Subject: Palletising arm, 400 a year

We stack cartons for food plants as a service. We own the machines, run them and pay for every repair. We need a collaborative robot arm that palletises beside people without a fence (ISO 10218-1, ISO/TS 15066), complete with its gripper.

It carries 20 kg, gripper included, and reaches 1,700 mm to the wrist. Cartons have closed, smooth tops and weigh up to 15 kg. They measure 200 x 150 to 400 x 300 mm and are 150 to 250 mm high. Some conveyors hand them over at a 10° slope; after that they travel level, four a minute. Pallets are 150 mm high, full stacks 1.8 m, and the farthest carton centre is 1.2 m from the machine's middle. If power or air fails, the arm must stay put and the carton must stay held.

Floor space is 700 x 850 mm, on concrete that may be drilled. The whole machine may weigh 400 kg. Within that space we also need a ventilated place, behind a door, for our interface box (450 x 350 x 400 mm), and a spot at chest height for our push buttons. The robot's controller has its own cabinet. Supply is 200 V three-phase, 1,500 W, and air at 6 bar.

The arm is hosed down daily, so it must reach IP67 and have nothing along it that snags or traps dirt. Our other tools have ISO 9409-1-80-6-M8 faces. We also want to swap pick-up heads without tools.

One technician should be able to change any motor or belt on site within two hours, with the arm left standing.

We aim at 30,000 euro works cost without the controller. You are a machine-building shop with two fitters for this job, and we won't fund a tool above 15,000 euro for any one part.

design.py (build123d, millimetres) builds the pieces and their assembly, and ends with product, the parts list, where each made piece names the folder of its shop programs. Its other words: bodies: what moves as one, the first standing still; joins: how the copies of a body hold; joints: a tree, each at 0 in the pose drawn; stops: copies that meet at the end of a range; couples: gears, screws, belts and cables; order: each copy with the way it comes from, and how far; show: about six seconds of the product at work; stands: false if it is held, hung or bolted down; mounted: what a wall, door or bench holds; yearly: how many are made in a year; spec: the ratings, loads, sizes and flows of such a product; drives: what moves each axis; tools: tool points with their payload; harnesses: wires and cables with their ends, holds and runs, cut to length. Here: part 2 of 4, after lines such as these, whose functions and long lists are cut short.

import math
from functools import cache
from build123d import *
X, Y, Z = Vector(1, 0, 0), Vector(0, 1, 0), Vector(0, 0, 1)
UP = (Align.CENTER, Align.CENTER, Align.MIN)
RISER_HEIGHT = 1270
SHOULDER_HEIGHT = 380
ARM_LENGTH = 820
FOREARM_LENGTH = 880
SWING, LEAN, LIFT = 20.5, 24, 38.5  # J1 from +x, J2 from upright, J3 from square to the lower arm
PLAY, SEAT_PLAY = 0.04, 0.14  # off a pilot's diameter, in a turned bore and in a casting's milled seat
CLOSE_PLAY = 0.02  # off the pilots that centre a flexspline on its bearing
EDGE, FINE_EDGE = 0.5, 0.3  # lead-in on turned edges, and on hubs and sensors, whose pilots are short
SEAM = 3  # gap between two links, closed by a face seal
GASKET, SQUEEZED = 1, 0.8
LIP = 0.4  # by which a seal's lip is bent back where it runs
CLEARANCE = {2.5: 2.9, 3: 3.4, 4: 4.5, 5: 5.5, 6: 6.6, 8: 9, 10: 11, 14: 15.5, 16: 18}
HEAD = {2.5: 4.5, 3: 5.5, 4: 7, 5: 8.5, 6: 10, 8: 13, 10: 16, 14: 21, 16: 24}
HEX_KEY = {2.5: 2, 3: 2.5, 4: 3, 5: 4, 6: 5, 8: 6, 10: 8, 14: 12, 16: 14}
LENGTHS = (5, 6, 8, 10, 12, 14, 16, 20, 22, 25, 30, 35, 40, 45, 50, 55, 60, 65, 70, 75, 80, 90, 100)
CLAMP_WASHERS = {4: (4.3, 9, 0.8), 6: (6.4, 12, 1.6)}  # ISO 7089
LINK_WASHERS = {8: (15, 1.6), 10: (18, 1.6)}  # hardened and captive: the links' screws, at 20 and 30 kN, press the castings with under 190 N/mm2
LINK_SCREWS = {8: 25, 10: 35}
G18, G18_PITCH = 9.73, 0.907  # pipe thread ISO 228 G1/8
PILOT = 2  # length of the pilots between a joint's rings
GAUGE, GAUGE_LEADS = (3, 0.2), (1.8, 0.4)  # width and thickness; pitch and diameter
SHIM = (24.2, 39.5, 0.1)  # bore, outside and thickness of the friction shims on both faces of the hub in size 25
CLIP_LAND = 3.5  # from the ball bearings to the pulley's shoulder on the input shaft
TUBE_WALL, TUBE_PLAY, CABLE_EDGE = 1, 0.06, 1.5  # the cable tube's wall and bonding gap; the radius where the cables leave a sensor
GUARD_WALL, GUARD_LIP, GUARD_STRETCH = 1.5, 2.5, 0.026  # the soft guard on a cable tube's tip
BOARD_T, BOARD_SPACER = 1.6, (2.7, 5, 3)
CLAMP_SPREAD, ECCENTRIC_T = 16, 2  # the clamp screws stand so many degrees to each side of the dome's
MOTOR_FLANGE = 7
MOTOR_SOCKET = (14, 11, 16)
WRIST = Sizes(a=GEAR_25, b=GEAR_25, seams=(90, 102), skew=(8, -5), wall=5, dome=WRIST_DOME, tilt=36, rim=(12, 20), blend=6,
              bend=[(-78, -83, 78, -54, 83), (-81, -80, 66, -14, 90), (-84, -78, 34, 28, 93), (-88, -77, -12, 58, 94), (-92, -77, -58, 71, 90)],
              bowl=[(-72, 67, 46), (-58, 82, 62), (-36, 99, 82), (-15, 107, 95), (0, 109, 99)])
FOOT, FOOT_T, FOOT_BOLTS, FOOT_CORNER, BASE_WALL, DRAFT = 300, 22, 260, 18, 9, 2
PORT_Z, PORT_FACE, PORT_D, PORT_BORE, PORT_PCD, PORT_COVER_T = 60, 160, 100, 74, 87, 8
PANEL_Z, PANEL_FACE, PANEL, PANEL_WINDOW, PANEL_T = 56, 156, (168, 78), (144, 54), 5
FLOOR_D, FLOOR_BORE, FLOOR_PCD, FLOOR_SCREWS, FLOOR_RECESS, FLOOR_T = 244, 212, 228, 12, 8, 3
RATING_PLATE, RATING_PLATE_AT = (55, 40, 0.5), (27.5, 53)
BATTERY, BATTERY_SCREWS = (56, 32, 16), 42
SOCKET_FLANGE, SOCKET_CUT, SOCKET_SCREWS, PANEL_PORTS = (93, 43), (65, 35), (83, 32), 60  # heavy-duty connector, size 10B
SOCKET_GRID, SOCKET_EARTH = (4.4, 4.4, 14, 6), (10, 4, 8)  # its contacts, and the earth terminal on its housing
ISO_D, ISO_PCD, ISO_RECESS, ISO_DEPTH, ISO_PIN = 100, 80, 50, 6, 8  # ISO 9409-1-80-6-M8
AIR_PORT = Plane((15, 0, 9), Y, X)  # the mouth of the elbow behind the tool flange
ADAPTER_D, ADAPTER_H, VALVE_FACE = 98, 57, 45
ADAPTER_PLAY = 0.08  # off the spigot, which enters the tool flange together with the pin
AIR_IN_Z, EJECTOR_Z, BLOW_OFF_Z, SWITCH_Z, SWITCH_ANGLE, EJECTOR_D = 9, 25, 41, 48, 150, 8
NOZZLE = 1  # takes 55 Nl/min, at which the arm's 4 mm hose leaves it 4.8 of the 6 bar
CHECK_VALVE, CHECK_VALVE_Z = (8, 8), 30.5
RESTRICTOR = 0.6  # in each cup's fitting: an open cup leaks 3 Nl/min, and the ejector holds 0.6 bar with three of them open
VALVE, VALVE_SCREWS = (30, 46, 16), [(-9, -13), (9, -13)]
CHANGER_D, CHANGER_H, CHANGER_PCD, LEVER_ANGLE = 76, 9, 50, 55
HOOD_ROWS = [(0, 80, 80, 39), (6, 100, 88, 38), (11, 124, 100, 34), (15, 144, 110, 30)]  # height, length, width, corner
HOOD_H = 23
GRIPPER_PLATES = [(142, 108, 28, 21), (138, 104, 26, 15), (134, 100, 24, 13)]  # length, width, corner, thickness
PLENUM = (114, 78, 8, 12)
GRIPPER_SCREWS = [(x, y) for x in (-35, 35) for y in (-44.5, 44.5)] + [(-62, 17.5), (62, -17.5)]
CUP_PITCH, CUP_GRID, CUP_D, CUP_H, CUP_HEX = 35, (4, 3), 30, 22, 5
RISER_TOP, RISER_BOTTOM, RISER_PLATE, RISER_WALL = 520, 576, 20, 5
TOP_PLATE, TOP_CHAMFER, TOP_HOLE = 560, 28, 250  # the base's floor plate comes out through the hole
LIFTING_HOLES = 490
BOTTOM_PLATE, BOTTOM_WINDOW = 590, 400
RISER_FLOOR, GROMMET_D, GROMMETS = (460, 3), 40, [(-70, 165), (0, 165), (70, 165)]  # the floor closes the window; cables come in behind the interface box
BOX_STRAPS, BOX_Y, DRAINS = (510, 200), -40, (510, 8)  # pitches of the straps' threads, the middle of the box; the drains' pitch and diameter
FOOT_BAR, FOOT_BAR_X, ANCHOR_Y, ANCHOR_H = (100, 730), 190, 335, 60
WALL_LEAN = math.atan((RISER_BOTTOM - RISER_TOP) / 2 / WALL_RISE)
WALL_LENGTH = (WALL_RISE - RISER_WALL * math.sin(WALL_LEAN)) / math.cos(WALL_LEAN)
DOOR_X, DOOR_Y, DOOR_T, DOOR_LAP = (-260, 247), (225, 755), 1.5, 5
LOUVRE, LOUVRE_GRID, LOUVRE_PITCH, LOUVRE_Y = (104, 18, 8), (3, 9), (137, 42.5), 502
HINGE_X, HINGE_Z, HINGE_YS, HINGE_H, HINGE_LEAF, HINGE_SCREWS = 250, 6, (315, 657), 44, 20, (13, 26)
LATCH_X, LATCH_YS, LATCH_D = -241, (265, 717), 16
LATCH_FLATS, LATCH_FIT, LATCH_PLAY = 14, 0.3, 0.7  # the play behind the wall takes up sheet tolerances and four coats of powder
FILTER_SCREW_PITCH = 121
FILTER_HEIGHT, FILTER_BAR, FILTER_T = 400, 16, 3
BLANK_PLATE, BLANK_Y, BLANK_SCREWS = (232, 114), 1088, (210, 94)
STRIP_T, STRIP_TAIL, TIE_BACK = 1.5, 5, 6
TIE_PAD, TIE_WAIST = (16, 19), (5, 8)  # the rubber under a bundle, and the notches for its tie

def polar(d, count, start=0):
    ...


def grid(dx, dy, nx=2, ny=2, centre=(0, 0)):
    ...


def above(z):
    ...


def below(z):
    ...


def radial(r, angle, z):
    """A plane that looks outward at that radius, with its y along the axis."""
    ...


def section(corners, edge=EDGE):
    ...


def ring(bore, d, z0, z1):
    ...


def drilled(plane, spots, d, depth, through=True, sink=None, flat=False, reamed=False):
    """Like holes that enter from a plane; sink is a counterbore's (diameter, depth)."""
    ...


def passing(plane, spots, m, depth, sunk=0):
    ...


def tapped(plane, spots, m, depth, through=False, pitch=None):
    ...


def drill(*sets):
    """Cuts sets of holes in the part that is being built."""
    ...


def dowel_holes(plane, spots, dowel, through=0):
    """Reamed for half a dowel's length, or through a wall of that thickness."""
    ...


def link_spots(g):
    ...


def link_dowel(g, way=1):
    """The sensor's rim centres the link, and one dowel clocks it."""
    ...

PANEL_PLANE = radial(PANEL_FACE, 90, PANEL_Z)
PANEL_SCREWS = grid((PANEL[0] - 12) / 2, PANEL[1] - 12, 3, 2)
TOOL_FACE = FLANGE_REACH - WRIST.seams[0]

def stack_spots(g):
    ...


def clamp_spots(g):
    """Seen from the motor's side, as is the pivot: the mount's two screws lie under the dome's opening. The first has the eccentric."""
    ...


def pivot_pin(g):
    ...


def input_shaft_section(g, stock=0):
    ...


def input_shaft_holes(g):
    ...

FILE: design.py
def key_plane(g):
    """The floor of the input shaft's keyway."""
    return radial(g.ball[0] / 2 - 1 - g.key[1] / 2, 0, g.belt_z + 1)


def make_input_shaft(g):
    outline, groove = input_shaft_section(g)
    with BuildPart() as shaft:
        revolve(section(outline), Axis.Z)
        revolve(section(groove, 0), Axis.Z, mode=Mode.SUBTRACT)  # for a snap ring SW
        with BuildSketch(key_plane(g)):
            SlotOverall(g.key[2], g.key[0], rotation=90)
        extrude(amount=g.key[1], mode=Mode.SUBTRACT)
        drill(*input_shaft_holes(g))
    return shaft.part


def seal_ring_section(g):
    _, seal, seal_w = g.hub_seal
    return [(g.mesh + 2, g.race_top - PILOT), (g.race_bore - PLAY, g.race_top - PILOT), (g.race_bore - PLAY, g.race_top), (g.race_split - 0.5, g.race_top),
            (g.race_split - 0.5, g.lid_top), (seal, g.lid_top), (seal, g.lid_top - seal_w), (seal - 4, g.lid_top - seal_w), (seal - 4, g.lid_under), (g.mesh + 2, g.lid_under)]


def seal_ring_holes(g):
    return [passing(above(g.lid_top), stack_spots(g), g.inner[2], g.lid_top - g.race_top, sunk=g.inner[2] + 2 * g.reverse)]


def make_seal_ring(g):
    with BuildPart() as lid:
        revolve(section(seal_ring_section(g)), Axis.Z)
        drill(*seal_ring_holes(g))
    return lid.part


def coupling_hub_rounds(g):
    """The ground faces: the seal's track, the spigot that centres the hub in the sensor, and the seat of the flexspline's boss; diameter, from, to."""
    face = g.tube_seat - PILOT - g.shim
    return [(g.hub_seal[0] - PLAY, g.cup - PILOT, face), (g.hub_spigot - CLOSE_PLAY, face, g.tube_seat - 0.1), (g.boss, g.cup - PILOT, g.cup + g.shim)]


def coupling_hub_section(g, stock=0):
    *outside, (seat, mouth, floor) = coupling_hub_rounds(g)
    return [(seat - 2 * stock, mouth), *[(d + 2 * stock, z) for d, *ends in outside for z in ends], (g.tube, outside[1][2]), (g.tube, floor), (seat - 2 * stock, floor)]


def coupling_hub_holes(g):
    d, count, m = g.hub
    return [passing(above(g.sensor_z + 1.5), polar(d, count, 180 / count), m, g.sensor_z + 1.5 - g.cup)]


def make_coupling_hub(g):
    with BuildPart() as hub:
        revolve(section(coupling_hub_section(g), FINE_EDGE), Axis.Z)
        drill(*coupling_hub_holes(g))
    return hub.part


def support_ring_section(g):
    bore, pilot, top = g.race_split + 2, g.race_split + 6 - CLOSE_PLAY, g.sensor_z
    return [(bore, g.race_top - PILOT), (pilot, g.race_top - PILOT), (pilot, g.race_top), (g.race_d - 0.5, g.race_top), (g.race_d - 0.5, top),
            (pilot, top), (pilot, top + 1.2), (bore, top + 1.2)]


def support_ring_holes(g):
    circles = [(polar(*g.outer[:2]), g.outer[2])] + [(link_spots(g), g.link[2])] * g.reverse
    return [passing(above(g.sensor_z), spots, m, g.sensor_z - g.race_top) for spots, m in circles]


def make_support_ring(g):
    with BuildPart() as support:
        revolve(section(support_ring_section(g)), Axis.Z)
        drill(*support_ring_holes(g))
    return support.part


def torque_sensor_section(g):
    way, face = g.tube - 2 * TUBE_WALL, g.tube_seat - PILOT
    return [(g.race_split + 6, g.sensor_z), (g.race_d - SEAT_PLAY, g.sensor_z), (g.race_d - SEAT_PLAY, g.sensor_top), (way, g.sensor_top),
            (way, g.tube_seat), (g.hub_spigot, g.tube_seat), (g.hub_spigot, face), (g.race_split + 6, face)]


def sensor_windows(g):
    with BuildSketch() as windows:
        Circle(g.sensor_rim / 2)
        Circle(g.sensor_hub / 2, mode=Mode.SUBTRACT)
        Rectangle(g.race_d, g.spoke, mode=Mode.SUBTRACT)
        Rectangle(g.spoke, g.race_d, mode=Mode.SUBTRACT)
        fillet(windows.vertices(), g.corner)
    return windows.sketch


def torque_sensor_holes(g):
    top, thick = above(g.sensor_top), g.sensor_t - 1.5
    return [passing(top, polar(g.hub[0], g.hub[1], 180 / g.hub[1]), g.hub[2], thick, sunk=g.hub[2] + 0.3),
            passing(top, polar(*g.outer[:2]), g.outer[2], g.sensor_t, sunk=g.outer[2] + 0.3),
            tapped(top, polar(g.board_pcd, 4), 2.5, 5),
            dowel_holes(top, link_dowel(g), g.dowel),
            passing(top, link_spots(g), g.link[2], g.sensor_t) if g.reverse else tapped(top, link_spots(g), g.link[2], thick, through=True)]


def make_torque_sensor(g):
    with BuildPart() as sensor:
        revolve(section(torque_sensor_section(g), FINE_EDGE), Axis.Z)
        with BuildSketch(Plane.XZ):  # the edge over which the cables leave
            with Locations((g.tube / 2 - TUBE_WALL + CABLE_EDGE, g.sensor_top - CABLE_EDGE)):
                Rectangle(2 * CABLE_EDGE, 2 * CABLE_EDGE, align=(Align.MAX, Align.MIN))
                Circle(CABLE_EDGE, mode=Mode.SUBTRACT)
        revolve(axis=Axis.Z, mode=Mode.SUBTRACT)
        extrude(above(g.sensor_z) * sensor_windows(g), amount=g.sensor_t, mode=Mode.SUBTRACT)
        drill(*torque_sensor_holes(g))
    return sensor.part


def cable_tube_section(g):
    """It is bonded into the coupling hub, and turns with it; the tube seal runs on its ground and chromed outside."""
    return ring(g.tube - 2 * TUBE_WALL, g.tube - TUBE_PLAY, g.motor_z + EDGE + GUARD_LIP, g.tube_seat)


def make_cable_tube(g):
    with BuildPart() as tube:
        revolve(section(cable_tube_section(g), FINE_EDGE), Axis.Z)
    return tube.part


def guard_section(g):
    """From the tip, round the outside, to the mouth that grips the tube."""
    tip, mouth, d, grip = g.motor_z + EDGE, g.pulley_end - 1, g.tube + 2 * GUARD_WALL, round(g.tube * (1 - GUARD_STRETCH), 1)
    return [(g.tube - 2 * TUBE_WALL, tip), (d - 0.3, tip), (d, mouth), (grip + 0.15, mouth), (grip, tip + GUARD_LIP), (g.tube - 2 * TUBE_WALL, tip + GUARD_LIP)]


def make_tube_guard(g):
    with BuildPart() as guard:
        revolve(section(guard_section(g), 0), Axis.Z)
        fillet(guard.edges().group_by(Axis.Z)[0].sort_by(SortBy.RADIUS)[0], GUARD_LIP - EDGE)
    return guard.part


def gauge_places(g):
    """On both flanks of each spoke."""
    return [Rot(0, 0, 90 * k) * Pos(g.gauge_r, side * (g.spoke + GAUGE[1]) / 2) for k in range(4) for side in (-1, 1)]


def board_outline(g):
    """Its bore clears the heads of the hub's screws, so that the sensor is fitted and changed with its board on."""
    with BuildSketch() as outline:
        Circle(g.board_d / 2)
        Circle(g.board_bore / 2, mode=Mode.SUBTRACT)
        with PolarLocations(g.board_pcd / 2, 4):
            Circle(BOARD_SPACER[1] / 2 + 0.5)
        corners = [v for v in outline.vertices() if abs(math.hypot(v.X, v.Y) - g.board_bore / 2) < 0.01 and abs(v.Y) > 1]
        if corners:
            fillet(corners, 1.2)
    return outline.sketch


def make_sensor_board(g):
    with BuildPart() as board:
        with BuildSketch():
            add(board_outline(g))
            with PolarLocations(g.board_pcd / 2, 4):
                Circle(BOARD_SPACER[0] / 2, mode=Mode.SUBTRACT)
            with Locations(*gauge_places(g)):
                with GridLocations(GAUGE_LEADS[0], 0, 2, 1):
                    Circle(GAUGE_LEADS[1] / 2 + 0.1, mode=Mode.SUBTRACT)
        extrude(amount=BOARD_T)
    return board.part


def mount_feet(g):
    """Left, right, inner and outer edge of the foot under the screws, and of the foot on the pivot."""
    inner, outer, m = math.ceil(g.pulley_r[0] + 2), g.mount_r + g.belt.clamp + 2.5, g.belt.clamp
    return [(-g.mount_foot / 2, g.mount_foot / 2, inner, outer), (-2 * m, 2 * m, -inner, -outer)]


def bracket_y(g):
    return mount_feet(g)[0][3] + g.belt.ear


def mount_outline(g, motor):
    (left, _, inner, top), (heel, toe, _, bottom) = mount_feet(g)
    half, ear, tip = motor.side / 2, g.bracket_pitch / 2 + 4.5, bracket_y(g) + 4
    corner = math.sqrt((motor.pcd / 2 + 1.2 * motor.m) ** 2 - half ** 2)
    with BuildSketch() as outline:
        Polygon((heel, bottom), (toe, bottom), (g.centres + corner, -half), (g.centres + half, -corner), (g.centres + half, corner), (g.centres + corner, half),
                (ear, tip), (-ear, tip), (left, top), (left, inner), align=None)
    return outline.sketch


def mount_fork(g):
    """Half the width of the fork round the cable tube; it is open, so that the mount comes off with the harness in place."""
    return g.tube / 2 + GUARD_WALL + g.belt.eccentric[1] - EDGE


def mount_cuts(g):
    """Seen from the motor's side: the fork, the screws' two slots, and the eccentric's groove.

    Half a turn of the eccentric swings the mount about its pivot, and moves the motor by the throw: two thirds of it to slacken the belt, one third to tension it."""
    m, (d, throw), spots = g.belt.clamp, g.belt.eccentric, clamp_spots(g)
    slots = [Pos(x + throw / 3, y) * SlotCenterToCenter(2 * throw, CLEARANCE[m], rotation=side * CLAMP_SPREAD / 2) for side, (x, y) in zip((-1, 1), spots)]
    groove = Pos(spots[0][0] + throw / 3, spots[0][1] + throw / 2) * SlotCenterToCenter(throw + 1, d + 0.2, rotation=90)
    return Pos(-g.mount_r / 2, 0) * SlotCenterToCenter(g.mount_r, 2 * mount_fork(g)), slots, groove


def motor_spots(g, motor):
    return [(g.centres + x, y) for x, y in polar(motor.pcd, 4, 45)]


def motor_mount_holes(g, motor):
    back = below(g.motor_z)
    return [dowel_holes(back, [(0, g.mount_r)], pivot_pin(g), g.boss_end - g.motor_z), tapped(back, motor_spots(g, motor), motor.m, g.mount_t, through=True),
            tapped(back, grid(g.bracket_pitch, 0, 2, 1, (0, -bracket_y(g))), 3, g.mount_t, through=True)]


def make_motor_mount(g, motor):
    fork, slots, groove = mount_cuts(g)
    with BuildPart() as mount:
        extrude(above(g.motor_z) * mount_outline(g, motor), amount=g.mount_t)
        with BuildSketch(above(g.mount_z)):
            for left, right, inner, outer in mount_feet(g):
                with Locations((0, (inner + outer) / 2)):
                    Rectangle(right - left, abs(outer - inner))
        extrude(amount=g.boss_end - g.mount_z)
        with BuildSketch(below(g.motor_z)):
            add([fork, *slots])
            with Locations((g.centres, 0)):
                Circle(motor.pilot / 2)
        extrude(amount=g.motor_z - g.boss_end, mode=Mode.SUBTRACT)
        extrude(below(g.motor_z) * groove, amount=EDGE - ECCENTRIC_T, mode=Mode.SUBTRACT)
        drill(*motor_mount_holes(g, motor))
    return mount.part


def make_eccentric(belt):
    """A washer with its hole off centre; a pin in the small hole turns it."""
    d, throw = belt.eccentric
    with BuildPart() as washer:
        with BuildSketch():
            with Locations((throw, 0)):
                Circle(d / 2)
            Circle(CLAMP_WASHERS[belt.clamp][0] / 2, mode=Mode.SUBTRACT)
            with Locations((throw + d / 2 - 3.5, 0)):
                Circle(1.25, mode=Mode.SUBTRACT)
        extrude(amount=ECCENTRIC_T)
    return washer.part


def bracket_frames(b):
    """The frames in the middle of the strip at which its legs start: x along the leg, z across the thickness."""
    frames = [Pos(0, 0, STRIP_T / 2)]
    for leg, bend in zip(b.legs, b.bends):
        r = math.copysign(1.5 * STRIP_T, bend)
        frames.append(frames[-1] * Pos(leg, 0, r) * Rot(0, -bend, 0) * Pos(0, 0, -r))
    return frames


def bracket_holes(b):
    return passing(above(STRIP_T), grid(0, b.pitch, 1, 2), 3, STRIP_T)


def make_cable_bracket(b):
    frames, width = bracket_frames(b), b.pitch + 9
    with BuildPart() as bracket:
        Box(STRIP_TAIL, width, STRIP_T, align=(Align.MAX, Align.CENTER, Align.MIN))
        for frame, leg, bend in zip(frames, b.legs, (*b.bends, 0)):
            with Locations(frame):
                Box(leg, width, STRIP_T, align=(Align.MIN, Align.CENTER, Align.CENTER))
            if bend:
                with BuildSketch(Plane(frame * Pos(leg, 0, 0) * Rot(0, 90, 0))):
                    Rectangle(STRIP_T, width)
                revolve(axis=Axis((frame * Pos(leg, 0, math.copysign(1.5 * STRIP_T, bend))).position, -Y * bend), revolution_arc=abs(bend))
        with Locations(*[frames[-1] * Pos(b.legs[-1] - TIE_BACK, side * width / 2) for side in (1, -1)]):  # waist for the cable tie
            Box(TIE_WAIST[0], width - TIE_WAIST[1], 2 * STRIP_T, mode=Mode.SUBTRACT)
        drill(bracket_holes(b))
    return bracket.part


def make_tie_pad():
    with BuildPart() as pad:
        with BuildSketch():
            RectangleRounded(*TIE_PAD, 2)
            with GridLocations(0, TIE_PAD[1], 1, 2):
                Rectangle(TIE_WAIST[0], TIE_PAD[1] - TIE_WAIST[1], mode=Mode.SUBTRACT)
        extrude(amount=GASKET)
    return pad.part


# ---------------------------------------------------------------- a joint's bought pieces

def make_circular_spline(g):
    with BuildPart() as spline:
        revolve(section([(g.mesh + 0.3, 0), (g.spline_d - PLAY, 0), (g.spline_d - PLAY, g.spline_w), (g.race_bore - PLAY, g.spline_w),
                         (g.race_bore - PLAY, g.spline_w + PILOT), (g.mesh + 0.3, g.spline_w + PILOT)]), Axis.Z)
        drill(passing(above(g.spline_w), stack_spots(g), g.inner[2], g.spline_w))
    return spline.part


def flexspline_holes(g):
    return tapped(above(g.cup), polar(g.hub[0], g.hub[1], 180 / g.hub[1]), g.hub[2], g.boss_t, through=True)


def make_flexspline(g):
    floor = g.cup - 2.5
    with BuildPart() as cup:
        revolve(section([(g.mesh - 2.4, 1), (g.mesh, 1), (g.mesh, g.spline_w), (g.mesh - 1.2, g.spline_w + 1), (g.mesh - 1.2, floor), (g.boss - CLOSE_PLAY, floor),
                         (g.boss - CLOSE_PLAY, g.cup), (g.bore, g.cup), (g.bore, g.cup - g.boss_t), (g.boss, g.cup - g.boss_t), (g.boss, floor - 0.8),
                         (g.mesh - 2.4, floor - 0.8)], 0.4), Axis.Z)
        drill(flexspline_holes(g))
    return cup.part


def wave_generator_holes(g):
    return tapped(above(g.cam_top), polar(*g.cam[:2]), g.cam[2], g.cam_top - 1, through=True)


def make_wave_generator(g):
    with BuildPart() as cam:
        with BuildSketch(above(1)):
            Ellipse(g.mesh / 2 - 1.3, g.mesh * 0.49 - 1.3)
        extrude(amount=g.cam_top - 1)
        Hole(g.shaft_seal[0] / 2)
        chamfer(cam.edges().filter_by(GeomType.CIRCLE), EDGE)
        for z in (0, g.cam_top - 1.5):  # between the rings of the thin ball bearing
            revolve(section(ring(0.79 * g.mesh, 0.9 * g.mesh, z, z + 2.5), 0), Axis.Z, mode=Mode.SUBTRACT)
        drill(wave_generator_holes(g))
    return cam.part


def raceway(g, gap):
    middle, roller = g.spline_w + g.race_w / 2, g.race_w / 6
    return [(g.race_split + gap, middle - roller), (g.race_split + gap + 2 * roller, middle), (g.race_split + gap, middle + roller)]


def make_inner_race(g):
    with BuildPart() as race:
        revolve(section([(g.race_bore, g.spline_w), (g.race_split, g.spline_w), *raceway(g, 0), (g.race_split, g.race_top), (g.race_bore, g.race_top)]), Axis.Z)
        drill(passing(above(g.race_top), stack_spots(g), g.inner[2], g.race_w))
    return race.part


def outer_race_holes(g):
    rim = tapped(above(g.race_top), polar(*g.outer[:2]), g.outer[2], g.race_w, through=True)
    return [rim, passing(below(g.spline_w), link_spots(g), g.link[2], g.race_w)] if g.reverse else [rim]


def make_outer_race(g):
    bore, recess = g.race_split + 0.3, g.race_top - PILOT - EDGE
    with BuildPart() as race:
        revolve(section([(bore, g.spline_w), (g.race_d, g.spline_w), (g.race_d, g.race_top), (g.race_split + 6, g.race_top), (g.race_split + 6, recess),
                         (bore, recess), *raceway(g, 0.3)[::-1]]), Axis.Z)
        drill(*outer_race_holes(g))
    return race.part


def make_ball_inner_ring(g):
    bore, outside, wide = g.ball
    with BuildPart() as inner:
        revolve(section(ring(bore, bore + 0.32 * (outside - bore), 0, wide), 0.4), Axis.Z)
    return inner.part


def make_ball_outer_ring(g):
    bore, outside, wide = g.ball
    shield, land = bore + 0.32 * (outside - bore) + 0.2, outside - 0.34 * (outside - bore)
    with BuildPart() as outer:
        revolve(section(ring(land, outside, 0, wide), 0.4), Axis.Z)
        revolve(section(ring(shield, land, 0.6, wide - 0.6), 0), Axis.Z)
    return outer.part


def make_bore_snap_ring(g):
    thick, groove, wide = g.clip
    with BuildPart() as clip:
        revolve(section(ring(groove - 2 * wide, groove, 0, thick), 0), Axis.Z, 335)
    return clip.part


def make_shaft_snap_ring(g):
    thick, groove, wide = g.shaft_clip
    with BuildPart() as clip:
        revolve(section(ring(groove, groove + 2 * wide, 0, thick), 0), Axis.Z, 345)
    return clip.part


def make_lip_seal(shaft, bore, wide):
    """Its lip and its open side, at z = 0, face the grease."""
    outside, wall = bore + 0.2, min(2.6, (bore - shaft) / 3)  # DIN 3760
    with BuildPart() as seal:
        revolve(section([(outside - wall, 0), (outside, 0), (outside, wide), (shaft + 1.6, wide), (shaft - LIP, 0.3 * wide), (shaft + 1.4, 0.1 * wide),
                         (shaft + 3, 0.1 * wide), (shaft + 3, 0.7 * wide), (outside - wall, 0.7 * wide)], 0.4), Axis.Z)
    return seal.part


def face_seal_section(g):
    """From the bore round the foot, which is bonded to the gear plate, to the lip's edge, and back over the top."""
    bore = g.skin - 12 + 0.2
    return [(bore, 0), (g.skin - 6.1, 0), (g.skin - 6, 1.4), (g.skin - 3, SEAM - LIP), (g.skin - 4, SEAM + LIP), (g.skin - 8, PILOT), (bore + 0.1, PILOT)]


def make_face_seal(g):
    with BuildPart() as seal:
        revolve(section(face_seal_section(g), 0), Axis.Z)
    return seal.part


def make_strain_gauge(g):
    """A foil gauge on a spoke's flank; its two leads rise through the board, and are soldered from above."""
    with BuildPart() as foil:
        with Locations((0, 0, -1)):
            Box(*GAUGE, 0.6 * g.sensor_t + BOARD_SPACER[2], align=(Align.CENTER, Align.CENTER, Align.MAX))
        with Locations(*[(x, y, -2) for x, y in grid(GAUGE_LEADS[0], 0, 2, 1)]):
            Cylinder(GAUGE_LEADS[1] / 2, BOARD_T + 3, align=UP)
    return foil.part


def make_friction_shim(g):
    bore, d, thick = SHIM
    with BuildPart() as shim:
        revolve(section(ring(bore, d, 0, thick), 0), Axis.Z)
        drill(passing(above(thick), polar(g.hub[0], g.hub[1], 180 / g.hub[1]), g.hub[2], thick))
    return shim.part


def make_key(wide, high, long):
    with BuildPart() as key:
        with BuildSketch():
            SlotOverall(long - 0.1, wide - 0.02, rotation=90)
        extrude(amount=high)
    return key.part


def pulley_teeth(belt, teeth, start=0):
    r, (groove, sunk) = teeth * belt.pitch / (2 * math.pi) - belt.land, belt.groove
    with BuildSketch(above(-belt.width / 2 - 0.5)) as wheel:
        Circle(r)
        with PolarLocations(r - sunk, teeth, start):
            Circle(groove, mode=Mode.SUBTRACT)
    return wheel.sketch


def set_screw_hole(g, wheel, bore):
    r = g.pulley_r[wheel]
    return tapped(radial(r, 180, 0), [(0, 0)], 3, r - bore / 2, through=True)


def make_gear_pulley(g):
    bore, face = g.ball[0] - 2, g.belt.width + 1
    with BuildPart() as pulley:
        extrude(pulley_teeth(g.belt, g.teeth[0], 180 + 180 * g.belt_teeth / g.teeth[0]), amount=face)
        with Locations((0, 0, face / 2 + 0.5)):  # one flange; the motor's pulley has the other, so that the belt goes on straight
            Cylinder(g.pulley_r[0] + 1, 1)
        Cylinder(g.ball[0] / 2 + 1.8, g.clip_z - CLIP_LAND - g.belt_z, align=UP)
        Hole(bore / 2)
        with Locations((bore / 2, 0)):
            Box(g.key[1] + 0.4, g.key[0], 100, mode=Mode.SUBTRACT)
        drill(set_screw_hole(g, 0, bore))
    return pulley.part


def make_motor_pulley(g, motor):
    face, d, lead = g.belt.width + 1, 2 * (g.pulley_r[1] - g.belt.land), 0.3 * g.belt.pitch
    with BuildPart() as pulley:
        extrude(pulley_teeth(g.belt, g.teeth[1]), amount=face + 1)
        revolve(section([(d - 2 * lead, face / 2 + 1), (d + 2, face / 2 - lead), (d + 2, face / 2 + 1)], 0), Axis.Z, mode=Mode.SUBTRACT)  # leads it into the belt
        with Locations((0, 0, -face / 2 - 0.5)):
            Cylinder(g.pulley_r[1] + 1, 1)
        Hole(motor.shaft / 2)
        with Locations((motor.shaft / 2, 0)):
            Box(3.4, 3, 100, mode=Mode.SUBTRACT)
        drill(set_screw_hole(g, 1, motor.shaft))
    return pulley.part


def belt_point(g, s, out):
    """The point s along the pitch line, clockwise from where it leaves the gear's pulley, and out beyond that line."""
    r1, r2 = g.pulley_r
    lean = math.asin((r1 - r2) / g.centres)
    run, wrap = g.centres * math.cos(lean), r2 * (math.pi - 2 * lean)
    if s <= run:
        return (r1 + out) * math.sin(lean) + s * math.cos(lean), (r1 + out) * math.cos(lean) - s * math.sin(lean)
    if s <= run + wrap:
        turn = math.pi / 2 - lean - (s - run) / r2
        return g.centres + (r2 + out) * math.cos(turn), (r2 + out) * math.sin(turn)
    if s <= 2 * run + wrap:
        x, y = belt_point(g, 2 * run + wrap - s, out)
        return x, -y
    turn = lean - math.pi / 2 - (s - 2 * run - wrap) / r1
    return (r1 + out) * math.cos(turn), (r1 + out) * math.sin(turn)


def make_belt(g):
    belt, (r1, r2), whole = g.belt, g.pulley_r, g.belt_teeth * g.belt.pitch
    lean = math.asin((r1 - r2) / g.centres)
    run, wrap = g.centres * math.cos(lean), r2 * (math.pi - 2 * lean)
    back = [belt_point(g, s, belt.back) for s in (0, run, run + wrap / 2, run + wrap, 2 * run + wrap, run + (wrap + whole) / 2)]
    tooth = [(-u, deep) for u, deep in belt.tooth[::-1]] + belt.tooth
    with BuildPart() as loop:
        with BuildSketch():
            with BuildLine():
                Line(back[0], back[1])
                ThreePointArc(*back[1:4])
                Line(back[3], back[4])
                ThreePointArc(back[4], back[5], back[0])
            make_face()
            Polygon(*[belt_point(g, (run + wrap / 2 + k * belt.pitch + u) % whole, -belt.land - deep) for k in range(g.belt_teeth) for u, deep in tooth][::-1],
                    align=None, mode=Mode.SUBTRACT)
        extrude(amount=belt.width)
    return loop.part


def motor_holes(motor):
    return passing(below(-MOTOR_FLANGE), polar(motor.pcd, 4, 45), motor.m, MOTOR_FLANGE)


def make_motor_frame(motor):
    with BuildPart() as frame:
        with BuildSketch():
            Rectangle(motor.side, motor.side)
            Circle(motor.pcd / 2 + 1.2 * motor.m, mode=Mode.INTERSECT)
        extrude(amount=-MOTOR_FLANGE)
        with BuildSketch():
            RegularPolygon(motor.side / 2, 8, major_radius=False, rotation=22.5)
        extrude(amount=-motor.frame)
        revolve(section(ring(0, motor.pilot - PLAY, -1, 2.5)), Axis.Z)
        with Locations((0, motor.side / 2, 10 - motor.frame)):  # power socket
            Box(*MOTOR_SOCKET, align=(Align.CENTER, Align.MIN, Align.CENTER))
        revolve(section(ring(0, 0.9 * motor.side, -motor.frame, -12), 0), Axis.Z, mode=Mode.SUBTRACT)
        Hole(motor.shaft / 2 + 0.05)
        drill(motor_holes(motor))
    return frame.part


def make_motor_stator(motor):
    with BuildPart() as stator:
        revolve(section(ring(0.5 * motor.side, 0.9 * motor.side, 8 - motor.frame, -20), 0), Axis.Z)
        with Locations((0, 0, 2 - motor.frame)):
            with PolarLocations(0.35 * motor.side, 12):  # coils
                Box(0.15 * motor.side, 0.12 * motor.side, motor.frame - 16, align=UP)
    return stator.part


def make_motor_rotor(motor):
    tail = -motor.frame - motor.brake
    with BuildPart() as rotor:
        revolve(section(ring(0, motor.shaft - 0.02, tail - 6, motor.nose)), Axis.Z)
        revolve(section(ring(0, 0.5 * motor.side - 1, 8 - motor.frame, -20)), Axis.Z)  # magnets
        revolve(section(ring(0, 0.7 * motor.side, -motor.frame - 8, -motor.frame - 4), 0), Axis.Z)  # brake disc
        revolve(section(ring(0, 0.5 * motor.side, tail - 7, tail - 5), 0), Axis.Z)  # code disc
        with Locations((motor.shaft / 2, 0, 5)):
            Box(3, 2.98, motor.nose - 7, align=UP)  # key
    return rotor.part


def make_motor_brake(motor):
    with BuildPart() as brake:
        revolve(section(ring(motor.shaft + 0.1, motor.side - 2, -motor.frame - motor.brake, -motor.frame)), Axis.Z)
        revolve(section(ring(0, 0.7 * motor.side + 2, -motor.frame - 8.2, -motor.frame - 3.8), 0), Axis.Z, mode=Mode.SUBTRACT)
    return brake.part


def make_motor_encoder(motor):
    tail, d = -motor.frame - motor.brake, 0.5 * motor.side + 16
    with BuildPart() as encoder:
        revolve(section(ring(0, d, tail - motor.encoder, tail), 2), Axis.Z)
        with Locations((0, d / 2 - 2, tail - motor.encoder / 2)):  # signal socket
            Box(*MOTOR_SOCKET, align=(Align.CENTER, Align.MIN, Align.CENTER))
        revolve(section(ring(0, d - 10, tail - 8, tail), 0), Axis.Z, mode=Mode.SUBTRACT)
    return encoder.part


# ---------------------------------------------------------------- the base's plates

def port_cover_section():
    return [(0, 0), (PORT_D, 0), (PORT_D, 4), (PORT_BORE, 4), (PORT_BORE - 16, PORT_COVER_T), (0, PORT_COVER_T)]


def port_cover_holes():
    return [passing(below(0), polar(PORT_PCD, 4, 45), 4, 4), tapped(below(0), grid(0, BATTERY_SCREWS, 1, 2), 3, 5)]


def make_port_cover():
    with BuildPart() as cover:
        revolve(section(port_cover_section()), Axis.Z)
        drill(*port_cover_holes())
    return cover.part


def make_port_gasket():
    with BuildPart() as gasket:
        revolve(section(ring(PORT_BORE, PORT_D, 0, GASKET), 0), Axis.Z)
        drill(passing(above(GASKET), polar(PORT_PCD, 4, 45), 4, GASKET))
    return gasket.part


def make_rating_plate():
    long, wide, thick = RATING_PLATE
    with BuildPart() as plate:
        with BuildSketch():
            RectangleRounded(long, wide, 2)
        extrude(amount=thick)
    return plate.part


def make_floor_plate():
    with BuildPart() as plate:
        Cylinder(FLOOR_D / 2, FLOOR_T, align=UP)
        drill(passing(above(FLOOR_T), polar(FLOOR_PCD, FLOOR_SCREWS), 4, FLOOR_T))
    return plate.part


def make_floor_gasket():
    with BuildPart() as gasket:
        revolve(section(ring(FLOOR_BORE, FLOOR_D, 0, GASKET), 0), Axis.Z)
        drill(passing(above(GASKET), polar(FLOOR_PCD, FLOOR_SCREWS), 4, GASKET))
    return gasket.part


def connector_plate_holes():
    top = above(PANEL_T)
    return [tapped(top, grid(*SOCKET_SCREWS), 4, PANEL_T, through=True), tapped(top, [(-PANEL_PORTS, 0)], 16, PANEL_T, through=True, pitch=1),
            tapped(top, [(PANEL_PORTS, 0)], 12, PANEL_T, through=True, pitch=1)]


def connector_plate_outline():
    with BuildSketch() as outline:
        RectangleRounded(*PANEL, 5)
        RectangleRounded(*SOCKET_CUT, 2, mode=Mode.SUBTRACT)
        with Locations(*PANEL_SCREWS):
            Circle(CLEARANCE[4] / 2, mode=Mode.SUBTRACT)
    return outline.sketch


def make_connector_plate():
    with BuildPart() as plate:
        extrude(connector_plate_outline(), amount=PANEL_T)
        drill(*connector_plate_holes())
    return plate.part


def make_connector_gasket():
    with BuildPart() as gasket:
        with BuildSketch():
            RectangleRounded(*PANEL, 5)
            RectangleRounded(*PANEL_WINDOW, 12, mode=Mode.SUBTRACT)
        extrude(amount=GASKET)
        drill(passing(above(GASKET), PANEL_SCREWS, 4, GASKET))
    return gasket.part


# ---------------------------------------------------------------- gripper; z points away from the robot

VALVE_PLANE = radial(VALVE_FACE, 90, EJECTOR_Z)
SWITCH_PLANE = radial(ADAPTER_D / 2 - 1, SWITCH_ANGLE, SWITCH_Z)
EXHAUST_PLANE = radial(ADAPTER_D / 2 - 1, 270, EJECTOR_Z)
O_RING, O_RING_SEAT = (9, 1.5), (12, 1.2)


def adapter_section():
    return [(0, 0.1 - ISO_DEPTH), (ISO_RECESS - ADAPTER_PLAY, 0.1 - ISO_DEPTH), (ISO_RECESS - ADAPTER_PLAY, 0), (ADAPTER_D, 0), (ADAPTER_D, ADAPTER_H), (0, ADAPTER_H)]


def adapter_holes():
    """Air comes down the middle to the valve, and goes on through the ejector to the silencer; the ejector draws on the lower bore.

    The non-return valve in that bore keeps the vacuum if the air fails, and the blow-off below it sets the carton free."""
    centre = [(0, 0)]
    return [passing(above(ADAPTER_H), polar(ISO_PCD, 6), 8, ADAPTER_H, sunk=ADAPTER_H - 22),
            tapped(above(ADAPTER_H), polar(CHANGER_PCD, 4), 5, 10),
            drilled(above(ADAPTER_H), centre, 5, ADAPTER_H - EJECTOR_Z, through=False),
            drilled(below(0), polar(ISO_PCD, 1, -30), ISO_PIN, 9, through=False, reamed=True),
            drilled(below(0.1 - ISO_DEPTH), centre, 5, ISO_DEPTH + AIR_IN_Z + 3, through=False, sink=(O_RING_SEAT[0], O_RING_SEAT[1] - 0.1)),
            drilled(radial(VALVE_FACE, 90, AIR_IN_Z), centre, 4, VALVE_FACE - 0.5, through=False),
            tapped(VALVE_PLANE, VALVE_SCREWS, 3, 7),
            drilled(EXHAUST_PLANE.offset(1), centre, 16, 1, through=False, flat=True),
            tapped(EXHAUST_PLANE, centre, G18, 8, pitch=G18_PITCH),
            drilled(VALVE_PLANE, centre, EJECTOR_D, VALVE_FACE + ADAPTER_D / 2 - 9, reamed=True),
            drilled(SWITCH_PLANE.offset(1), centre, 14, 1, through=False, flat=True),
            tapped(SWITCH_PLANE, centre, 5, 7),
            drilled(SWITCH_PLANE, centre, 4.2, ADAPTER_D / 2 - 2, through=False),
            drilled(above(ADAPTER_H), centre, CHECK_VALVE[0], ADAPTER_H - CHECK_VALVE_Z + EDGE, through=False, reamed=True),
            drilled(radial(VALVE_FACE, 90, BLOW_OFF_Z), centre, 4, VALVE_FACE - 2, through=False)]


def make_gripper_adapter():
    with BuildPart() as adapter:
        revolve(section(adapter_section()), Axis.Z)
        split(bisect_by=VALVE_PLANE, keep=Keep.BOTTOM)
        drill(*adapter_holes())
    return adapter.part


def hood_skin():
    with BuildPart() as skin:
        for z, long, wide, corner in HOOD_ROWS:
            with BuildSketch(above(z)):
                RectangleRounded(long, wide, corner)
        loft()
        with BuildSketch(above(z)):
            RectangleRounded(long, wide, corner)
        extrude(amount=HOOD_H - z, taper=-DRAFT)
    return skin.part


def hood_holes():
    return [passing(above(HOOD_H), polar(CHANGER_PCD, 4, 45), 5, HOOD_H), drilled(above(HOOD_H), [(0, 0)], 6, HOOD_H, sink=O_RING_SEAT),
            drilled(below(0), [(0, 0)], *O_RING_SEAT, through=False, flat=True)]


def make_gripper_hood():
    with BuildPart() as hood:
        add(hood_skin())
        drill(*hood_holes())
    return hood.part


def gripper_top_holes():
    thick = GRIPPER_PLATES[0][3]
    floor = thick - PLENUM[3]
    return [passing(above(floor), polar(CHANGER_PCD, 4, 45), 5, floor), drilled(above(floor), [(0, 0)], 6, floor), tapped(above(thick), GRIPPER_SCREWS, 4, 12)]


def make_gripper_top():
    *outline, thick = GRIPPER_PLATES[0]
    with BuildPart() as top:
        with BuildSketch():
            RectangleRounded(*outline)
        extrude(amount=thick)
        with BuildSketch(above(thick)):
            RectangleRounded(*PLENUM[:3])
        extrude(amount=-PLENUM[3], mode=Mode.SUBTRACT)
        drill(*gripper_top_holes())
    return top.part


def gripper_frame_holes(thick):
    return [passing(above(thick), GRIPPER_SCREWS, 4, thick)]


def make_gripper_frame(plate=GRIPPER_PLATES[1]):
    *outline, thick = plate
    with BuildPart() as frame:
        with BuildSketch():
            RectangleRounded(*outline)
            RectangleRounded(*PLENUM[:3], mode=Mode.SUBTRACT)
        extrude(amount=thick)
        drill(*gripper_frame_holes(thick))
    return frame.part


def make_gripper_gasket():
    return make_gripper_frame((*GRIPPER_PLATES[2][:3], GASKET))


def cup_plate_holes():
    thick = GRIPPER_PLATES[2][3]
    return [passing(above(thick), GRIPPER_SCREWS, 4, thick), tapped(above(thick), grid(CUP_PITCH, CUP_PITCH, *CUP_GRID), G18, thick, through=True, pitch=G18_PITCH)]


def make_cup_plate():
    *outline, thick = GRIPPER_PLATES[2]
    with BuildPart() as plate:
        with BuildSketch():
            RectangleRounded(*outline)
        extrude(amount=thick)
        drill(*cup_plate_holes())
    return plate.part


def make_cup_fitting():
    with BuildPart() as fitting:
        with BuildSketch():
            RegularPolygon(7, 6, major_radius=False)
        extrude(amount=CUP_HEX)
        revolve(section([(0, -7.5), (G18, -7.5), (G18, 1), (8, 1), (8, CUP_HEX + 6), (0, CUP_HEX + 6)]), Axis.Z)
        drill(drilled(below(-7.5), [(0, 0)], RESTRICTOR, CUP_HEX + 13.5, sink=(3.5, CUP_HEX + 12)))
    return fitting.part


def make_suction_cup():
    outside = [(14, 0), (14, 4), (CUP_D - 7, 7), (CUP_D - 7, 9), (19, 11), (CUP_D - 1, 16), (CUP_D, CUP_H)]
    inside = [(CUP_D - 2, CUP_H), (CUP_D - 4, 17), (14, 11.5), (CUP_D - 12, 8), (7.1, 6), (7.1, 0)]
    with BuildPart() as cup:
        revolve(section(outside + inside, 0), Axis.Z)
    return cup.part


def changer_master_holes():
    return passing(above(CHANGER_H), polar(CHANGER_PCD, 4), 5, CHANGER_H, sunk=5.3)


def make_changer_master():
    with BuildPart() as master:
        revolve(section(ring(6, CHANGER_D, 0, CHANGER_H)), Axis.Z)
        drill(changer_master_holes(), drilled(below(0), [(0, 0)], *O_RING_SEAT, through=False, flat=True))
    return master.part


def changer_plate_holes():
    return tapped(above(CHANGER_H), polar(CHANGER_PCD, 4, 45), 5, CHANGER_H, through=True)


def make_changer_plate():
    with BuildPart() as plate:
        revolve(section(ring(6, CHANGER_D, 0, CHANGER_H)), Axis.Z)
        drill(changer_plate_holes())
    return plate.part


def make_changer_lever():
    with BuildPart() as lever:
        revolve(section(ring(CHANGER_D, CHANGER_D + 12, 2, 2 * CHANGER_H - 2), 1.5), Axis.Z, 70)
    return lever.part


def valve_holes():
    return passing(above(VALVE[2]), VALVE_SCREWS, 3, VALVE[2], sunk=2)


def make_valve():
    with BuildPart() as valve:
        Box(*VALVE, align=UP)
        fillet(valve.edges().filter_by(Axis.Z), 2)
        drill(valve_holes(), drilled(below(0), [(0, EJECTOR_Z - z) for z in (AIR_IN_Z, EJECTOR_Z, BLOW_OFF_Z)], 3.5, 8, through=False))
        with Locations((0, VALVE[1] / 2, VALVE[2])):  # recess for the manual override
            Box(14, 16, 10, mode=Mode.SUBTRACT)
        with Locations((0, (AIR_IN_Z - EJECTOR_Z) / 2, 7)):
            Cylinder(2.5, EJECTOR_Z - AIR_IN_Z + 6, rotation=(90, 0, 0), mode=Mode.SUBTRACT)
    return valve.part

def make_non_return_valve():
    d, long = CHECK_VALVE
    with BuildPart() as valve:
        revolve(section([(d - 1.6, 0), (d + 0.02, 0), (d + 0.02, long), (2.4, long), (2.4, long - 2), (d - 1.6, long - 2)], FINE_EDGE), Axis.Z)
        with Locations((0, 0, 1)):
            Box(d - 1, 1, 1, align=UP)
            Cone(0.8, 1.3, 2.5, align=UP)
    return valve.part


def make_ejector():
    """It slides into its bore, and lies between valve and silencer."""
    throat, long, d = VALVE_FACE, VALVE_FACE + ADAPTER_D / 2 - 7.3, EJECTOR_D - 0.2
    with BuildPart() as ejector:
        revolve(section([(5, 0), (d, 0), (d, long), (5.5, long), (2.4 * NOZZLE, throat + 4), (6, throat + 3), (6, throat - 3), (NOZZLE, throat - 3),
                         (NOZZLE, throat - 6), (5, throat - 12)]), Axis.Z)
        for z in (throat - 9, throat + 8):
            revolve(section(ring(d - 1, EJECTOR_D, z, z + 1), 0), Axis.Z)
        with Locations((0, 0, throat)):
            Cylinder(2, EJECTOR_D + 1, rotation=(90, 0, 0), mode=Mode.SUBTRACT)
    return ejector.part


def make_silencer():
    with BuildPart() as silencer:
        revolve(section([(6, -6), (G18, -6), (G18, 0), (14, 0), (14, 5), (0, 5), (0, 3), (6, 3)]), Axis.Z)
        drill(drilled(above(5), polar(3.6, 4), 1.6, 2))
    return silencer.part


def make_vacuum_switch():
    with BuildPart() as switch:
        revolve(section([(0, -5), (5, -5), (5, 0), (13, 0), (13, 20), (0, 20)]), Axis.Z)
    return switch.part


def make_o_ring(bore, cord):
    with BuildPart() as seal:
        Torus((bore + cord) / 2, cord / 2)
    return seal.part


# ---------------------------------------------------------------- riser

def top_plate_outline():
    with BuildSketch() as outline:
        Rectangle(TOP_PLATE, TOP_PLATE)
        chamfer(outline.vertices(), TOP_CHAMFER)
        Circle(TOP_HOLE / 2, mode=Mode.SUBTRACT)
    return outline.sketch


def top_plate_holes():
    return [tapped(above(RISER_PLATE), grid(FOOT_BOLTS, FOOT_BOLTS) + grid(LIFTING_HOLES, LIFTING_HOLES), 16, RISER_PLATE, through=True)]


def make_riser_top():
    with BuildPart() as plate:
        extrude(top_plate_outline(), amount=RISER_PLATE)
        drill(*top_plate_holes())
    return plate.part


def riser_bottom_holes():
    """Threads for the straps that hold the interface box, and drains in the corners."""
    top, (pitch, d) = above(RISER_PLATE), DRAINS
    return [tapped(top, grid(*BOX_STRAPS, centre=(0, BOX_Y)), 8, 12), drilled(top, grid(pitch, pitch), d, RISER_PLATE)]


def make_riser_bottom():
    with BuildPart() as plate:
        with BuildSketch():
            RectangleRounded(BOTTOM_PLATE, BOTTOM_PLATE, 6)
            RectangleRounded(BOTTOM_WINDOW, BOTTOM_WINDOW, 40, mode=Mode.SUBTRACT)
        extrude(amount=RISER_PLATE)
        drill(*riser_bottom_holes())
    return plate.part


def make_riser_floor():
    wide, thick = RISER_FLOOR
    with BuildPart() as floor:
        Box(wide, wide, thick, align=UP)
        drill(drilled(above(thick), GROMMETS, GROMMET_D, thick))
    return floor.part


def make_cable_grommet():
    """Its membrane is pierced for the cable; z = 0 is the underside of the floor."""
    d, thick = GROMMET_D, RISER_FLOOR[1]
    with BuildPart() as grommet:
        revolve(section([(0, thick), (d - 6, thick), (d - 6, -2), (d + 6, -2), (d + 6, 0), (d, 0), (d, thick), (d + 8, thick), (d + 8, thick + 2), (0, thick + 2)], 0), Axis.Z)
    return grommet.part


def make_riser_foot():
    with BuildPart() as foot:
        with BuildSketch():
            RectangleRounded(*FOOT_BAR, 15)
        extrude(amount=RISER_PLATE)
        drill(drilled(above(RISER_PLATE), grid(0, 2 * ANCHOR_Y, 1, 2), 20, RISER_PLATE))
    return foot.part


def wall_outline(less=0):
    low, high = RISER_BOTTOM / 2 - less, RISER_TOP / 2 - less
    with BuildSketch() as outline:
        Polygon((-low, 0), (low, 0), (high, WALL_LENGTH), (-high, WALL_LENGTH), align=None)
    return outline.sketch


DOOR_CENTRE = (sum(DOOR_X) / 2, sum(DOOR_Y) / 2)
DOOR = (DOOR_X[1] - DOOR_X[0], DOOR_Y[1] - DOOR_Y[0])
FILTER_SCREWS = grid(LOUVRE_PITCH[0], FILTER_SCREW_PITCH, 4, 4, (0, LOUVRE_Y))
LOUVRES = grid(*LOUVRE_PITCH, *LOUVRE_GRID, (0, LOUVRE_Y))


def hinge_spots(side):
    return [p for y in HINGE_YS for p in grid(0, HINGE_SCREWS[1], 1, 2, (HINGE_X + side * HINGE_SCREWS[0], y))]


def front_outline():
    with BuildSketch() as outline:
        add(wall_outline())
        with Locations(DOOR_CENTRE):
            RectangleRounded(DOOR[0] - 2 * DOOR_LAP, DOOR[1] - 2 * DOOR_LAP, 10, mode=Mode.SUBTRACT)
        with Locations((0, BLANK_Y)):
            RectangleRounded(BLANK_SCREWS[0] - 20, BLANK_SCREWS[1] - 10, 6, mode=Mode.SUBTRACT)
    return outline.sketch


def front_holes():
    return [tapped(above(RISER_WALL), hinge_spots(1) + grid(*BLANK_SCREWS, centre=(0, BLANK_Y)), 4, RISER_WALL, through=True)]


def make_riser_front():
    with BuildPart() as wall:
        extrude(front_outline(), amount=RISER_WALL)
        drill(*front_holes())
    return wall.part


def make_riser_back():
    with BuildPart() as wall:
        extrude(wall_outline(), amount=RISER_WALL)
    return wall.part


def make_riser_side():
    with BuildPart() as wall:
        extrude(wall_outline(RISER_WALL), amount=RISER_WALL)
    return wall.part


def door_holes():
    top = above(DOOR_T)
    return [passing(top, FILTER_SCREWS, 3, DOOR_T), passing(top, hinge_spots(-1), 4, DOOR_T)]


def latch_hole():
    """Its two flats keep the latch's body from turning."""
    with BuildSketch() as hole:
        Circle((LATCH_D + LATCH_FIT) / 2)
        Rectangle(LATCH_FLATS + LATCH_FIT, 2 * LATCH_D, mode=Mode.INTERSECT)
    return hole.sketch


def make_door():
    long, wide, high = LOUVRE
    with BuildPart() as hood:
        with BuildSketch(Plane.YZ):
            Polygon((-wide / 2, 0), (wide / 2, 0), (-wide / 2, high), align=None)
        extrude(amount=long / 2, both=True)
        with BuildSketch(Plane.XZ):
            Trapezoid(long, high, 45, align=(Align.CENTER, Align.MIN))
        extrude(amount=wide, both=True, mode=Mode.INTERSECT)
    with BuildPart() as door:
        with Locations(DOOR_CENTRE):
            Box(*DOOR, DOOR_T, align=UP)
        with Locations(*[(x, y, DOOR_T) for x, y in LOUVRES]):
            add(hood.part)
        with Locations(*LOUVRES):
            add(hood.part, mode=Mode.SUBTRACT)
        with BuildSketch():
            with Locations(*[(LATCH_X, y) for y in LATCH_YS]):
                add(latch_hole())
        extrude(amount=DOOR_T, mode=Mode.SUBTRACT)
        drill(*door_holes())
    return door.part


def filter_outline(window):
    with BuildSketch() as outline:
        with Locations((0, LOUVRE_Y)):
            RectangleRounded(LOUVRE_GRID[0] * LOUVRE_PITCH[0] + FILTER_BAR, FILTER_HEIGHT, 4)
            if window:
                with GridLocations(LOUVRE_PITCH[0], 0, LOUVRE_GRID[0], 1):
                    RectangleRounded(LOUVRE_PITCH[0] - FILTER_BAR, FILTER_HEIGHT - 2 * FILTER_BAR, 4, mode=Mode.SUBTRACT)
    return outline.sketch


def make_filter_mat():
    with BuildPart() as mat:
        extrude(filter_outline(False), amount=FILTER_T)
        drill(passing(above(FILTER_T), FILTER_SCREWS, 3, FILTER_T))
    return mat.part


def filter_frame_holes():
    return [tapped(above(FILTER_T), FILTER_SCREWS, 3, FILTER_T, through=True)]


def make_filter_frame():
    with BuildPart() as frame:
        extrude(filter_outline(True), amount=FILTER_T)
        drill(*filter_frame_holes())
    return frame.part


def make_blanking_plate():
    with BuildPart() as plate:
        with BuildSketch():
            RectangleRounded(*BLANK_PLATE, 4)
        extrude(amount=DOOR_T)
        drill(passing(above(DOOR_T), grid(*BLANK_SCREWS), 4, DOOR_T))
    return plate.part


def make_hinge_leaf(side):
    """side 1: the wall's leaf, with the pin; side -1: the door's."""
    seat = -HINGE_Z + DOOR_T * (side < 0)
    with BuildPart() as leaf:
        with Locations((side * (HINGE_LEAF / 2 + 2.25), 0, seat)):
            Box(HINGE_LEAF - 4.5, HINGE_H, 3, align=UP)
        for y, long in ((-HINGE_H * 3 / 8, HINGE_H / 4), (HINGE_H * 3 / 8, HINGE_H / 4)) if side > 0 else ((0, HINGE_H / 2 - 0.2),):
            with Locations((0, y, 0)):
                Cylinder(4, long, rotation=(90, 0, 0))
            with Locations((side * 3, y, seat + DOOR_T * (side > 0) + 0.2)):
                Box(6, long, 2.5, align=UP)
        Cylinder(2 if side > 0 else 2.05, HINGE_H, rotation=(90, 0, 0), mode=Mode.ADD if side > 0 else Mode.SUBTRACT)
        drill(passing(above(seat + 3), grid(0, HINGE_SCREWS[1], 1, 2, (side * HINGE_SCREWS[0], 0)), 4, 3))
    return leaf.part


def make_latch_body():
    with BuildPart() as body:
        revolve(section([(10, -9), (LATCH_D, -9), (LATCH_D, 0), (20, 0), (18, 3), (10, 3)]), Axis.Z)
        with GridLocations(LATCH_FLATS + 4, 0, 2, 1):
            Box(4, LATCH_D, 9, align=(Align.CENTER, Align.CENTER, Align.MAX), mode=Mode.SUBTRACT)
    return body.part


def make_latch_tongue():
    with BuildPart() as tongue:
        revolve(section(ring(0, 9.9, -11, 3)), Axis.Z)
        with BuildSketch(Plane.XZ):
            catch = -DOOR_T - RISER_WALL - LATCH_PLAY
            Polygon((6, -11.2), (6, -9.2), (-13, -9.2), (-16, catch), (-22, catch), (-22, catch - 2), (-17, catch - 2), (-14, -11.2), align=None)
        extrude(amount=6, both=True)
        with Locations((0, 0, 3)):
            Box(1.6, 10, 4, mode=Mode.SUBTRACT)
    return tongue.part


# ---------------------------------------------------------------- sockets, buttons and fasteners

SOCKET_EARTH_MOUTH = Plane((0, (SOCKET_CUT[1] - SOCKET_EARTH[1] - EDGE) / 2, 2 - SOCKET_EARTH[2]), X, -Z)


def socket_holes():
    return passing(above(4), grid(*SOCKET_SCREWS), 4, 4)


def make_socket_housing():
    with BuildPart() as housing:
        with BuildSketch():
            RectangleRounded(*SOCKET_FLANGE, 4)
        extrude(amount=4)
        with BuildSketch():
            RectangleRounded(SOCKET_CUT[0] + 8, SOCKET_FLANGE[1], 4)
        extrude(amount=29)
        with Locations(*[(x, 0, 18) for x in (-22, 22)]):  # pins for the hood's levers
            Cylinder(3, SOCKET_FLANGE[1] + 10, rotation=(90, 0, 0))
        Box(SOCKET_CUT[0] - 2, SOCKET_CUT[1] - 2, 60, mode=Mode.SUBTRACT)
        with Locations(SOCKET_EARTH_MOUTH):
            Box(*SOCKET_EARTH, align=(Align.CENTER, Align.CENTER, Align.MAX))
        drill(socket_holes(), drilled(SOCKET_EARTH_MOUTH, [(0, 0)], 2.4, SOCKET_EARTH[2]))
    return housing.part


def make_socket_insert():
    with BuildPart() as insert:
        with Locations((0, 0, 2)):
            Box(SOCKET_CUT[0] - 2, SOCKET_CUT[1] - 2, 18, align=UP)
        with Locations((0, 0, 20)):
            with GridLocations(*SOCKET_GRID):
                Box(1.4, 1.4, 7, align=UP)
    return insert.part


def battery_holes():
    return passing(above(2), grid(0, BATTERY_SCREWS, 1, 2), 3, 2)


def make_battery_pack():
    with BuildPart() as pack:
        Box(*BATTERY, align=UP)
        fillet(pack.edges().filter_by(Axis.X).group_by(Axis.Z)[-1], 7)
        with BuildSketch():
            SlotCenterToCenter(BATTERY_SCREWS, 9, rotation=90)
        extrude(amount=2)
        drill(battery_holes())
    return pack.part


def make_round_socket(poles):
    with BuildPart() as socket:  # M12, IEC 61076-2-101
        revolve(section([(0, -15), (16, -15), (16, 0), (20, 0), (20, 4), (12, 4), (12, -5), (8, -5), (8, 3), (0, 3)]), Axis.Z)
        drill(drilled(above(3), polar(5, 4, 45) + [(0, 0)] * (poles - 4), 1, 6, through=False))
    return socket.part


def make_tool_plug():
    with BuildPart() as plug:  # M12, angled
        revolve(section([(8.4, -4), (12, -4), (12, 4), (15, 4), (15, 25), (0, 25), (0, 3.2), (8.4, 3.2)]), Axis.Z)
        with Locations((0, 0, 18)):
            Cone(6, 4, 20, rotation=(-90, 0, 0), align=UP)
    return plug.part


def make_socket_cap():
    with BuildPart() as cap:  # M12
        revolve(section([(0, 3.2), (8.4, 3.2), (8.4, -4), (12, -4), (12, 4), (18, 4), (18, 10), (0, 10)]), Axis.Z)
    return cap.part


def make_button():
    with BuildPart() as button:
        revolve(section([(0, -18), (10, -18), (10, -12), (12, -12), (12, 0), (18, 0), (16, 2), (11, 2), (11, 1), (10, 1), (10, 3), (0, 3)], 0.3), Axis.Z)
    return button.part


def make_lamp():
    with BuildPart() as lamp:
        with BuildSketch(Plane.XZ):
            with BuildLine():
                stem = Polyline((0, 11), (0, -12), (5, -12), (5, 0), (13, 0), (13, 2))
                RadiusArc(stem @ 1, stem @ 0, -14)
            make_face()
        revolve(axis=Axis.Z)
    return lamp.part


def make_air_inlet():
    with BuildPart() as union:
        revolve(section([(4, -16), (10, -16), (10, -10), (12, -10), (12, 0), (17, 0), (17, 5), (12, 5), (12, 16), (4, 16)]), Axis.Z)
    return union.part


def make_air_elbow():
    with BuildPart() as fitting:
        revolve(section([(0, -4), (5, -4), (5, 0), (10, 0), (10, 14), (0, 14)]), Axis.Z)
        with Locations(AIR_PORT):
            Cylinder(4, AIR_PORT.origin.X, align=(Align.CENTER, Align.CENTER, Align.MAX))
        with Locations(AIR_PORT, below(-4)):
            Cylinder(1.25, AIR_PORT.origin.X, align=(Align.CENTER, Align.CENTER, Align.MAX), mode=Mode.SUBTRACT)
    return fitting.part


def make_cap_screw(m, length):
    with BuildPart() as screw:  # ISO 4762
        revolve(section([(0, -length), (m, -length), (m, 0), (HEAD[m], 0), (HEAD[m], m), (0, m)], 0.06 * m), Axis.Z)
        with BuildSketch(above(m)):
            RegularPolygon(HEX_KEY[m] / 2, 6, major_radius=False)
        extrude(amount=-0.55 * m, mode=Mode.SUBTRACT)
    return screw.part


def make_link_screw(m):
    d, thick = LINK_WASHERS[m]
    with BuildPart() as screw:
        Cylinder(d / 2, thick, align=UP)
        with Locations((0, 0, thick)):
            add(make_cap_screw(m, LINK_SCREWS[m]))
    return screw.part


def make_button_screw(m, length):
    with BuildPart() as screw:  # ISO 7380
        with BuildSketch(Plane.XZ):
            with BuildLine():
                shank = Polyline((0.4 * m, 0.55 * m), (0, 0.55 * m), (0, -length), (m / 2, -length), (m / 2, 0), (0.95 * m, 0), (0.95 * m, 0.08 * m))
                RadiusArc(shank @ 1, shank @ 0, -m)
            make_face()
        revolve(axis=Axis.Z)
        with BuildSketch(above(0.55 * m)):
            RegularPolygon(0.31 * m, 6, major_radius=False)
        extrude(amount=-0.35 * m, mode=Mode.SUBTRACT)
    return screw.part


def make_set_screw(m, length):
    with BuildPart() as screw:  # ISO 4026
        revolve(section(ring(0, m, -length, 0), 0.4), Axis.Z)
        with BuildSketch():
            RegularPolygon(m / 4, 6, major_radius=False)
        extrude(amount=-length / 2, mode=Mode.SUBTRACT)
    return screw.part


def make_nut(m, flats, high):
    with BuildPart() as nut:
        with BuildSketch():
            RegularPolygon(flats / 2, 6, major_radius=False)
        extrude(amount=high)
        Hole(m / 2)
    return nut.part


def make_washer(bore, d, thick):
    with BuildPart() as washer:
        revolve(section(ring(bore, d, 0, thick), 0.1 * thick), Axis.Z)
    return washer.part


def make_dowel(d, long):
    with BuildPart() as dowel:
        revolve(section(ring(0, d, 0, long)), Axis.Z)
    return dowel.part


def make_anchor_stud():
    with BuildPart() as stud:
        revolve(section(ring(0, 16, -ANCHOR_H, 0)), Axis.Z)
    return stud.part


# ---------------------------------------------------------------- where the copies stand, and the order in which they go in

PLACES, BODIES, JOINS = {}, {"riser": []}, []
JOINTS, COUPLES, DRIVES = [], [], []

BASE_AT = Pos(0, 0, RISER_HEIGHT)
TURRET_AT = BASE_AT * Rot(0, 0, SWING) * Pos(0, 0, SHOULDER_HEIGHT)
ARM_AT = TURRET_AT * Rot(0, LEAN, 0)
FOREARM_AT = ARM_AT * Pos(0, 0, ARM_LENGTH) * Rot(0, -LIFT, 0)
ELBOW_AT = FOREARM_AT * Rot(0, -90, 0)
WRIST_AT = FOREARM_AT * Pos(FOREARM_LENGTH, 0, 0) * Rot(0, LIFT - LEAN, 0)
FLANGE_AT = WRIST_AT * Rot(0, 0, -SWING) * below(-WRIST.seams[0]).location
GRIPPER_AT = FLANGE_AT * Pos(0, 0, TOOL_FACE)
FRONT_AT = Pos(0, RISER_WALL - RISER_BOTTOM / 2, 2 * RISER_PLATE) * Rot(90 - math.degrees(WALL_LEAN), 0, 0)
DOOR_AT = FRONT_AT * Pos(0, 0, RISER_WALL)
PANEL_AT = BASE_AT * PANEL_PLANE.offset(SQUEEZED + PANEL_T).location
WORLD = Location()


def point(frame, x=0, y=0, z=0):
    return (frame * Pos(x, y, z)).position


def way(frame, x=0, y=0, z=1):
    return point(frame, x, y, z) - point(frame)


def lifted(frame, z):
    return frame * Pos(0, 0, z)


def put(piece, body, *places):
    """Enters copies of a piece on a body, and gives their names."""
    known = PLACES.setdefault(piece, [])
    names = [f"{piece}-{len(known) + k + 1}" for k in range(len(places))]
    known += places
    BODIES.setdefault(body, []).extend(names)
    return names


def copies(piece, shape):
    return [Part(shape.wrapped.Moved(place.wrapped)) for place in PLACES[piece]]


def join(names, to, how):
    JOINS.extend([name, other, how] for name in names for other in to)
    return names


def step(names, frame, travel):
    """They come along the frame's z; a negative travel brings them from behind."""
    return {"put": names, "from": way(frame, z=math.copysign(1, travel)), "travel": abs(travel)}


def group(name, steps, frame, travel):
    return [{"group": name, "steps": steps}, step([f"@{name}"], frame, travel)]


def fit(piece, body, place, travel, onto=(), how="press"):
    return step(join(put(piece, body, place), onto, how), place, travel)


def screws(frame, holes, body, grip=None, length=None, kind="Cap screw", wall=None, washer=0):
    """Screws in a set of holes, long enough for 1.4 diameters of thread beyond the grip, or the longest that end inside a tapped wall.

    In the joints they are class 12.9, and all are set with threadlocker."""
    sunk = (holes.sink[1] if holes.sink else 0) - washer
    seat, shank = lifted(frame * holes.plane.location, -sunk), (grip or holes.depth) - sunk
    length = length or (max(n for n in LENGTHS if n < shank + wall) if wall else min(n for n in LENGTHS if n >= shank + 1.4 * holes.m))
    return step(put(f"{kind} M{holes.m}x{length}", body, *[seat * Pos(x, y) for x, y in holes.spots]), seat, length + max(sunk, 0) + 2)


def dowels(frame, holes, dowel, body, into):
    seat = frame * holes.plane.location
    return step(join(put("Dowel {}x{}".format(*dowel), body, *[seat * Pos(x, y, -dowel[1] / 2) for x, y in holes.spots]), into, "press"), seat, dowel[1])
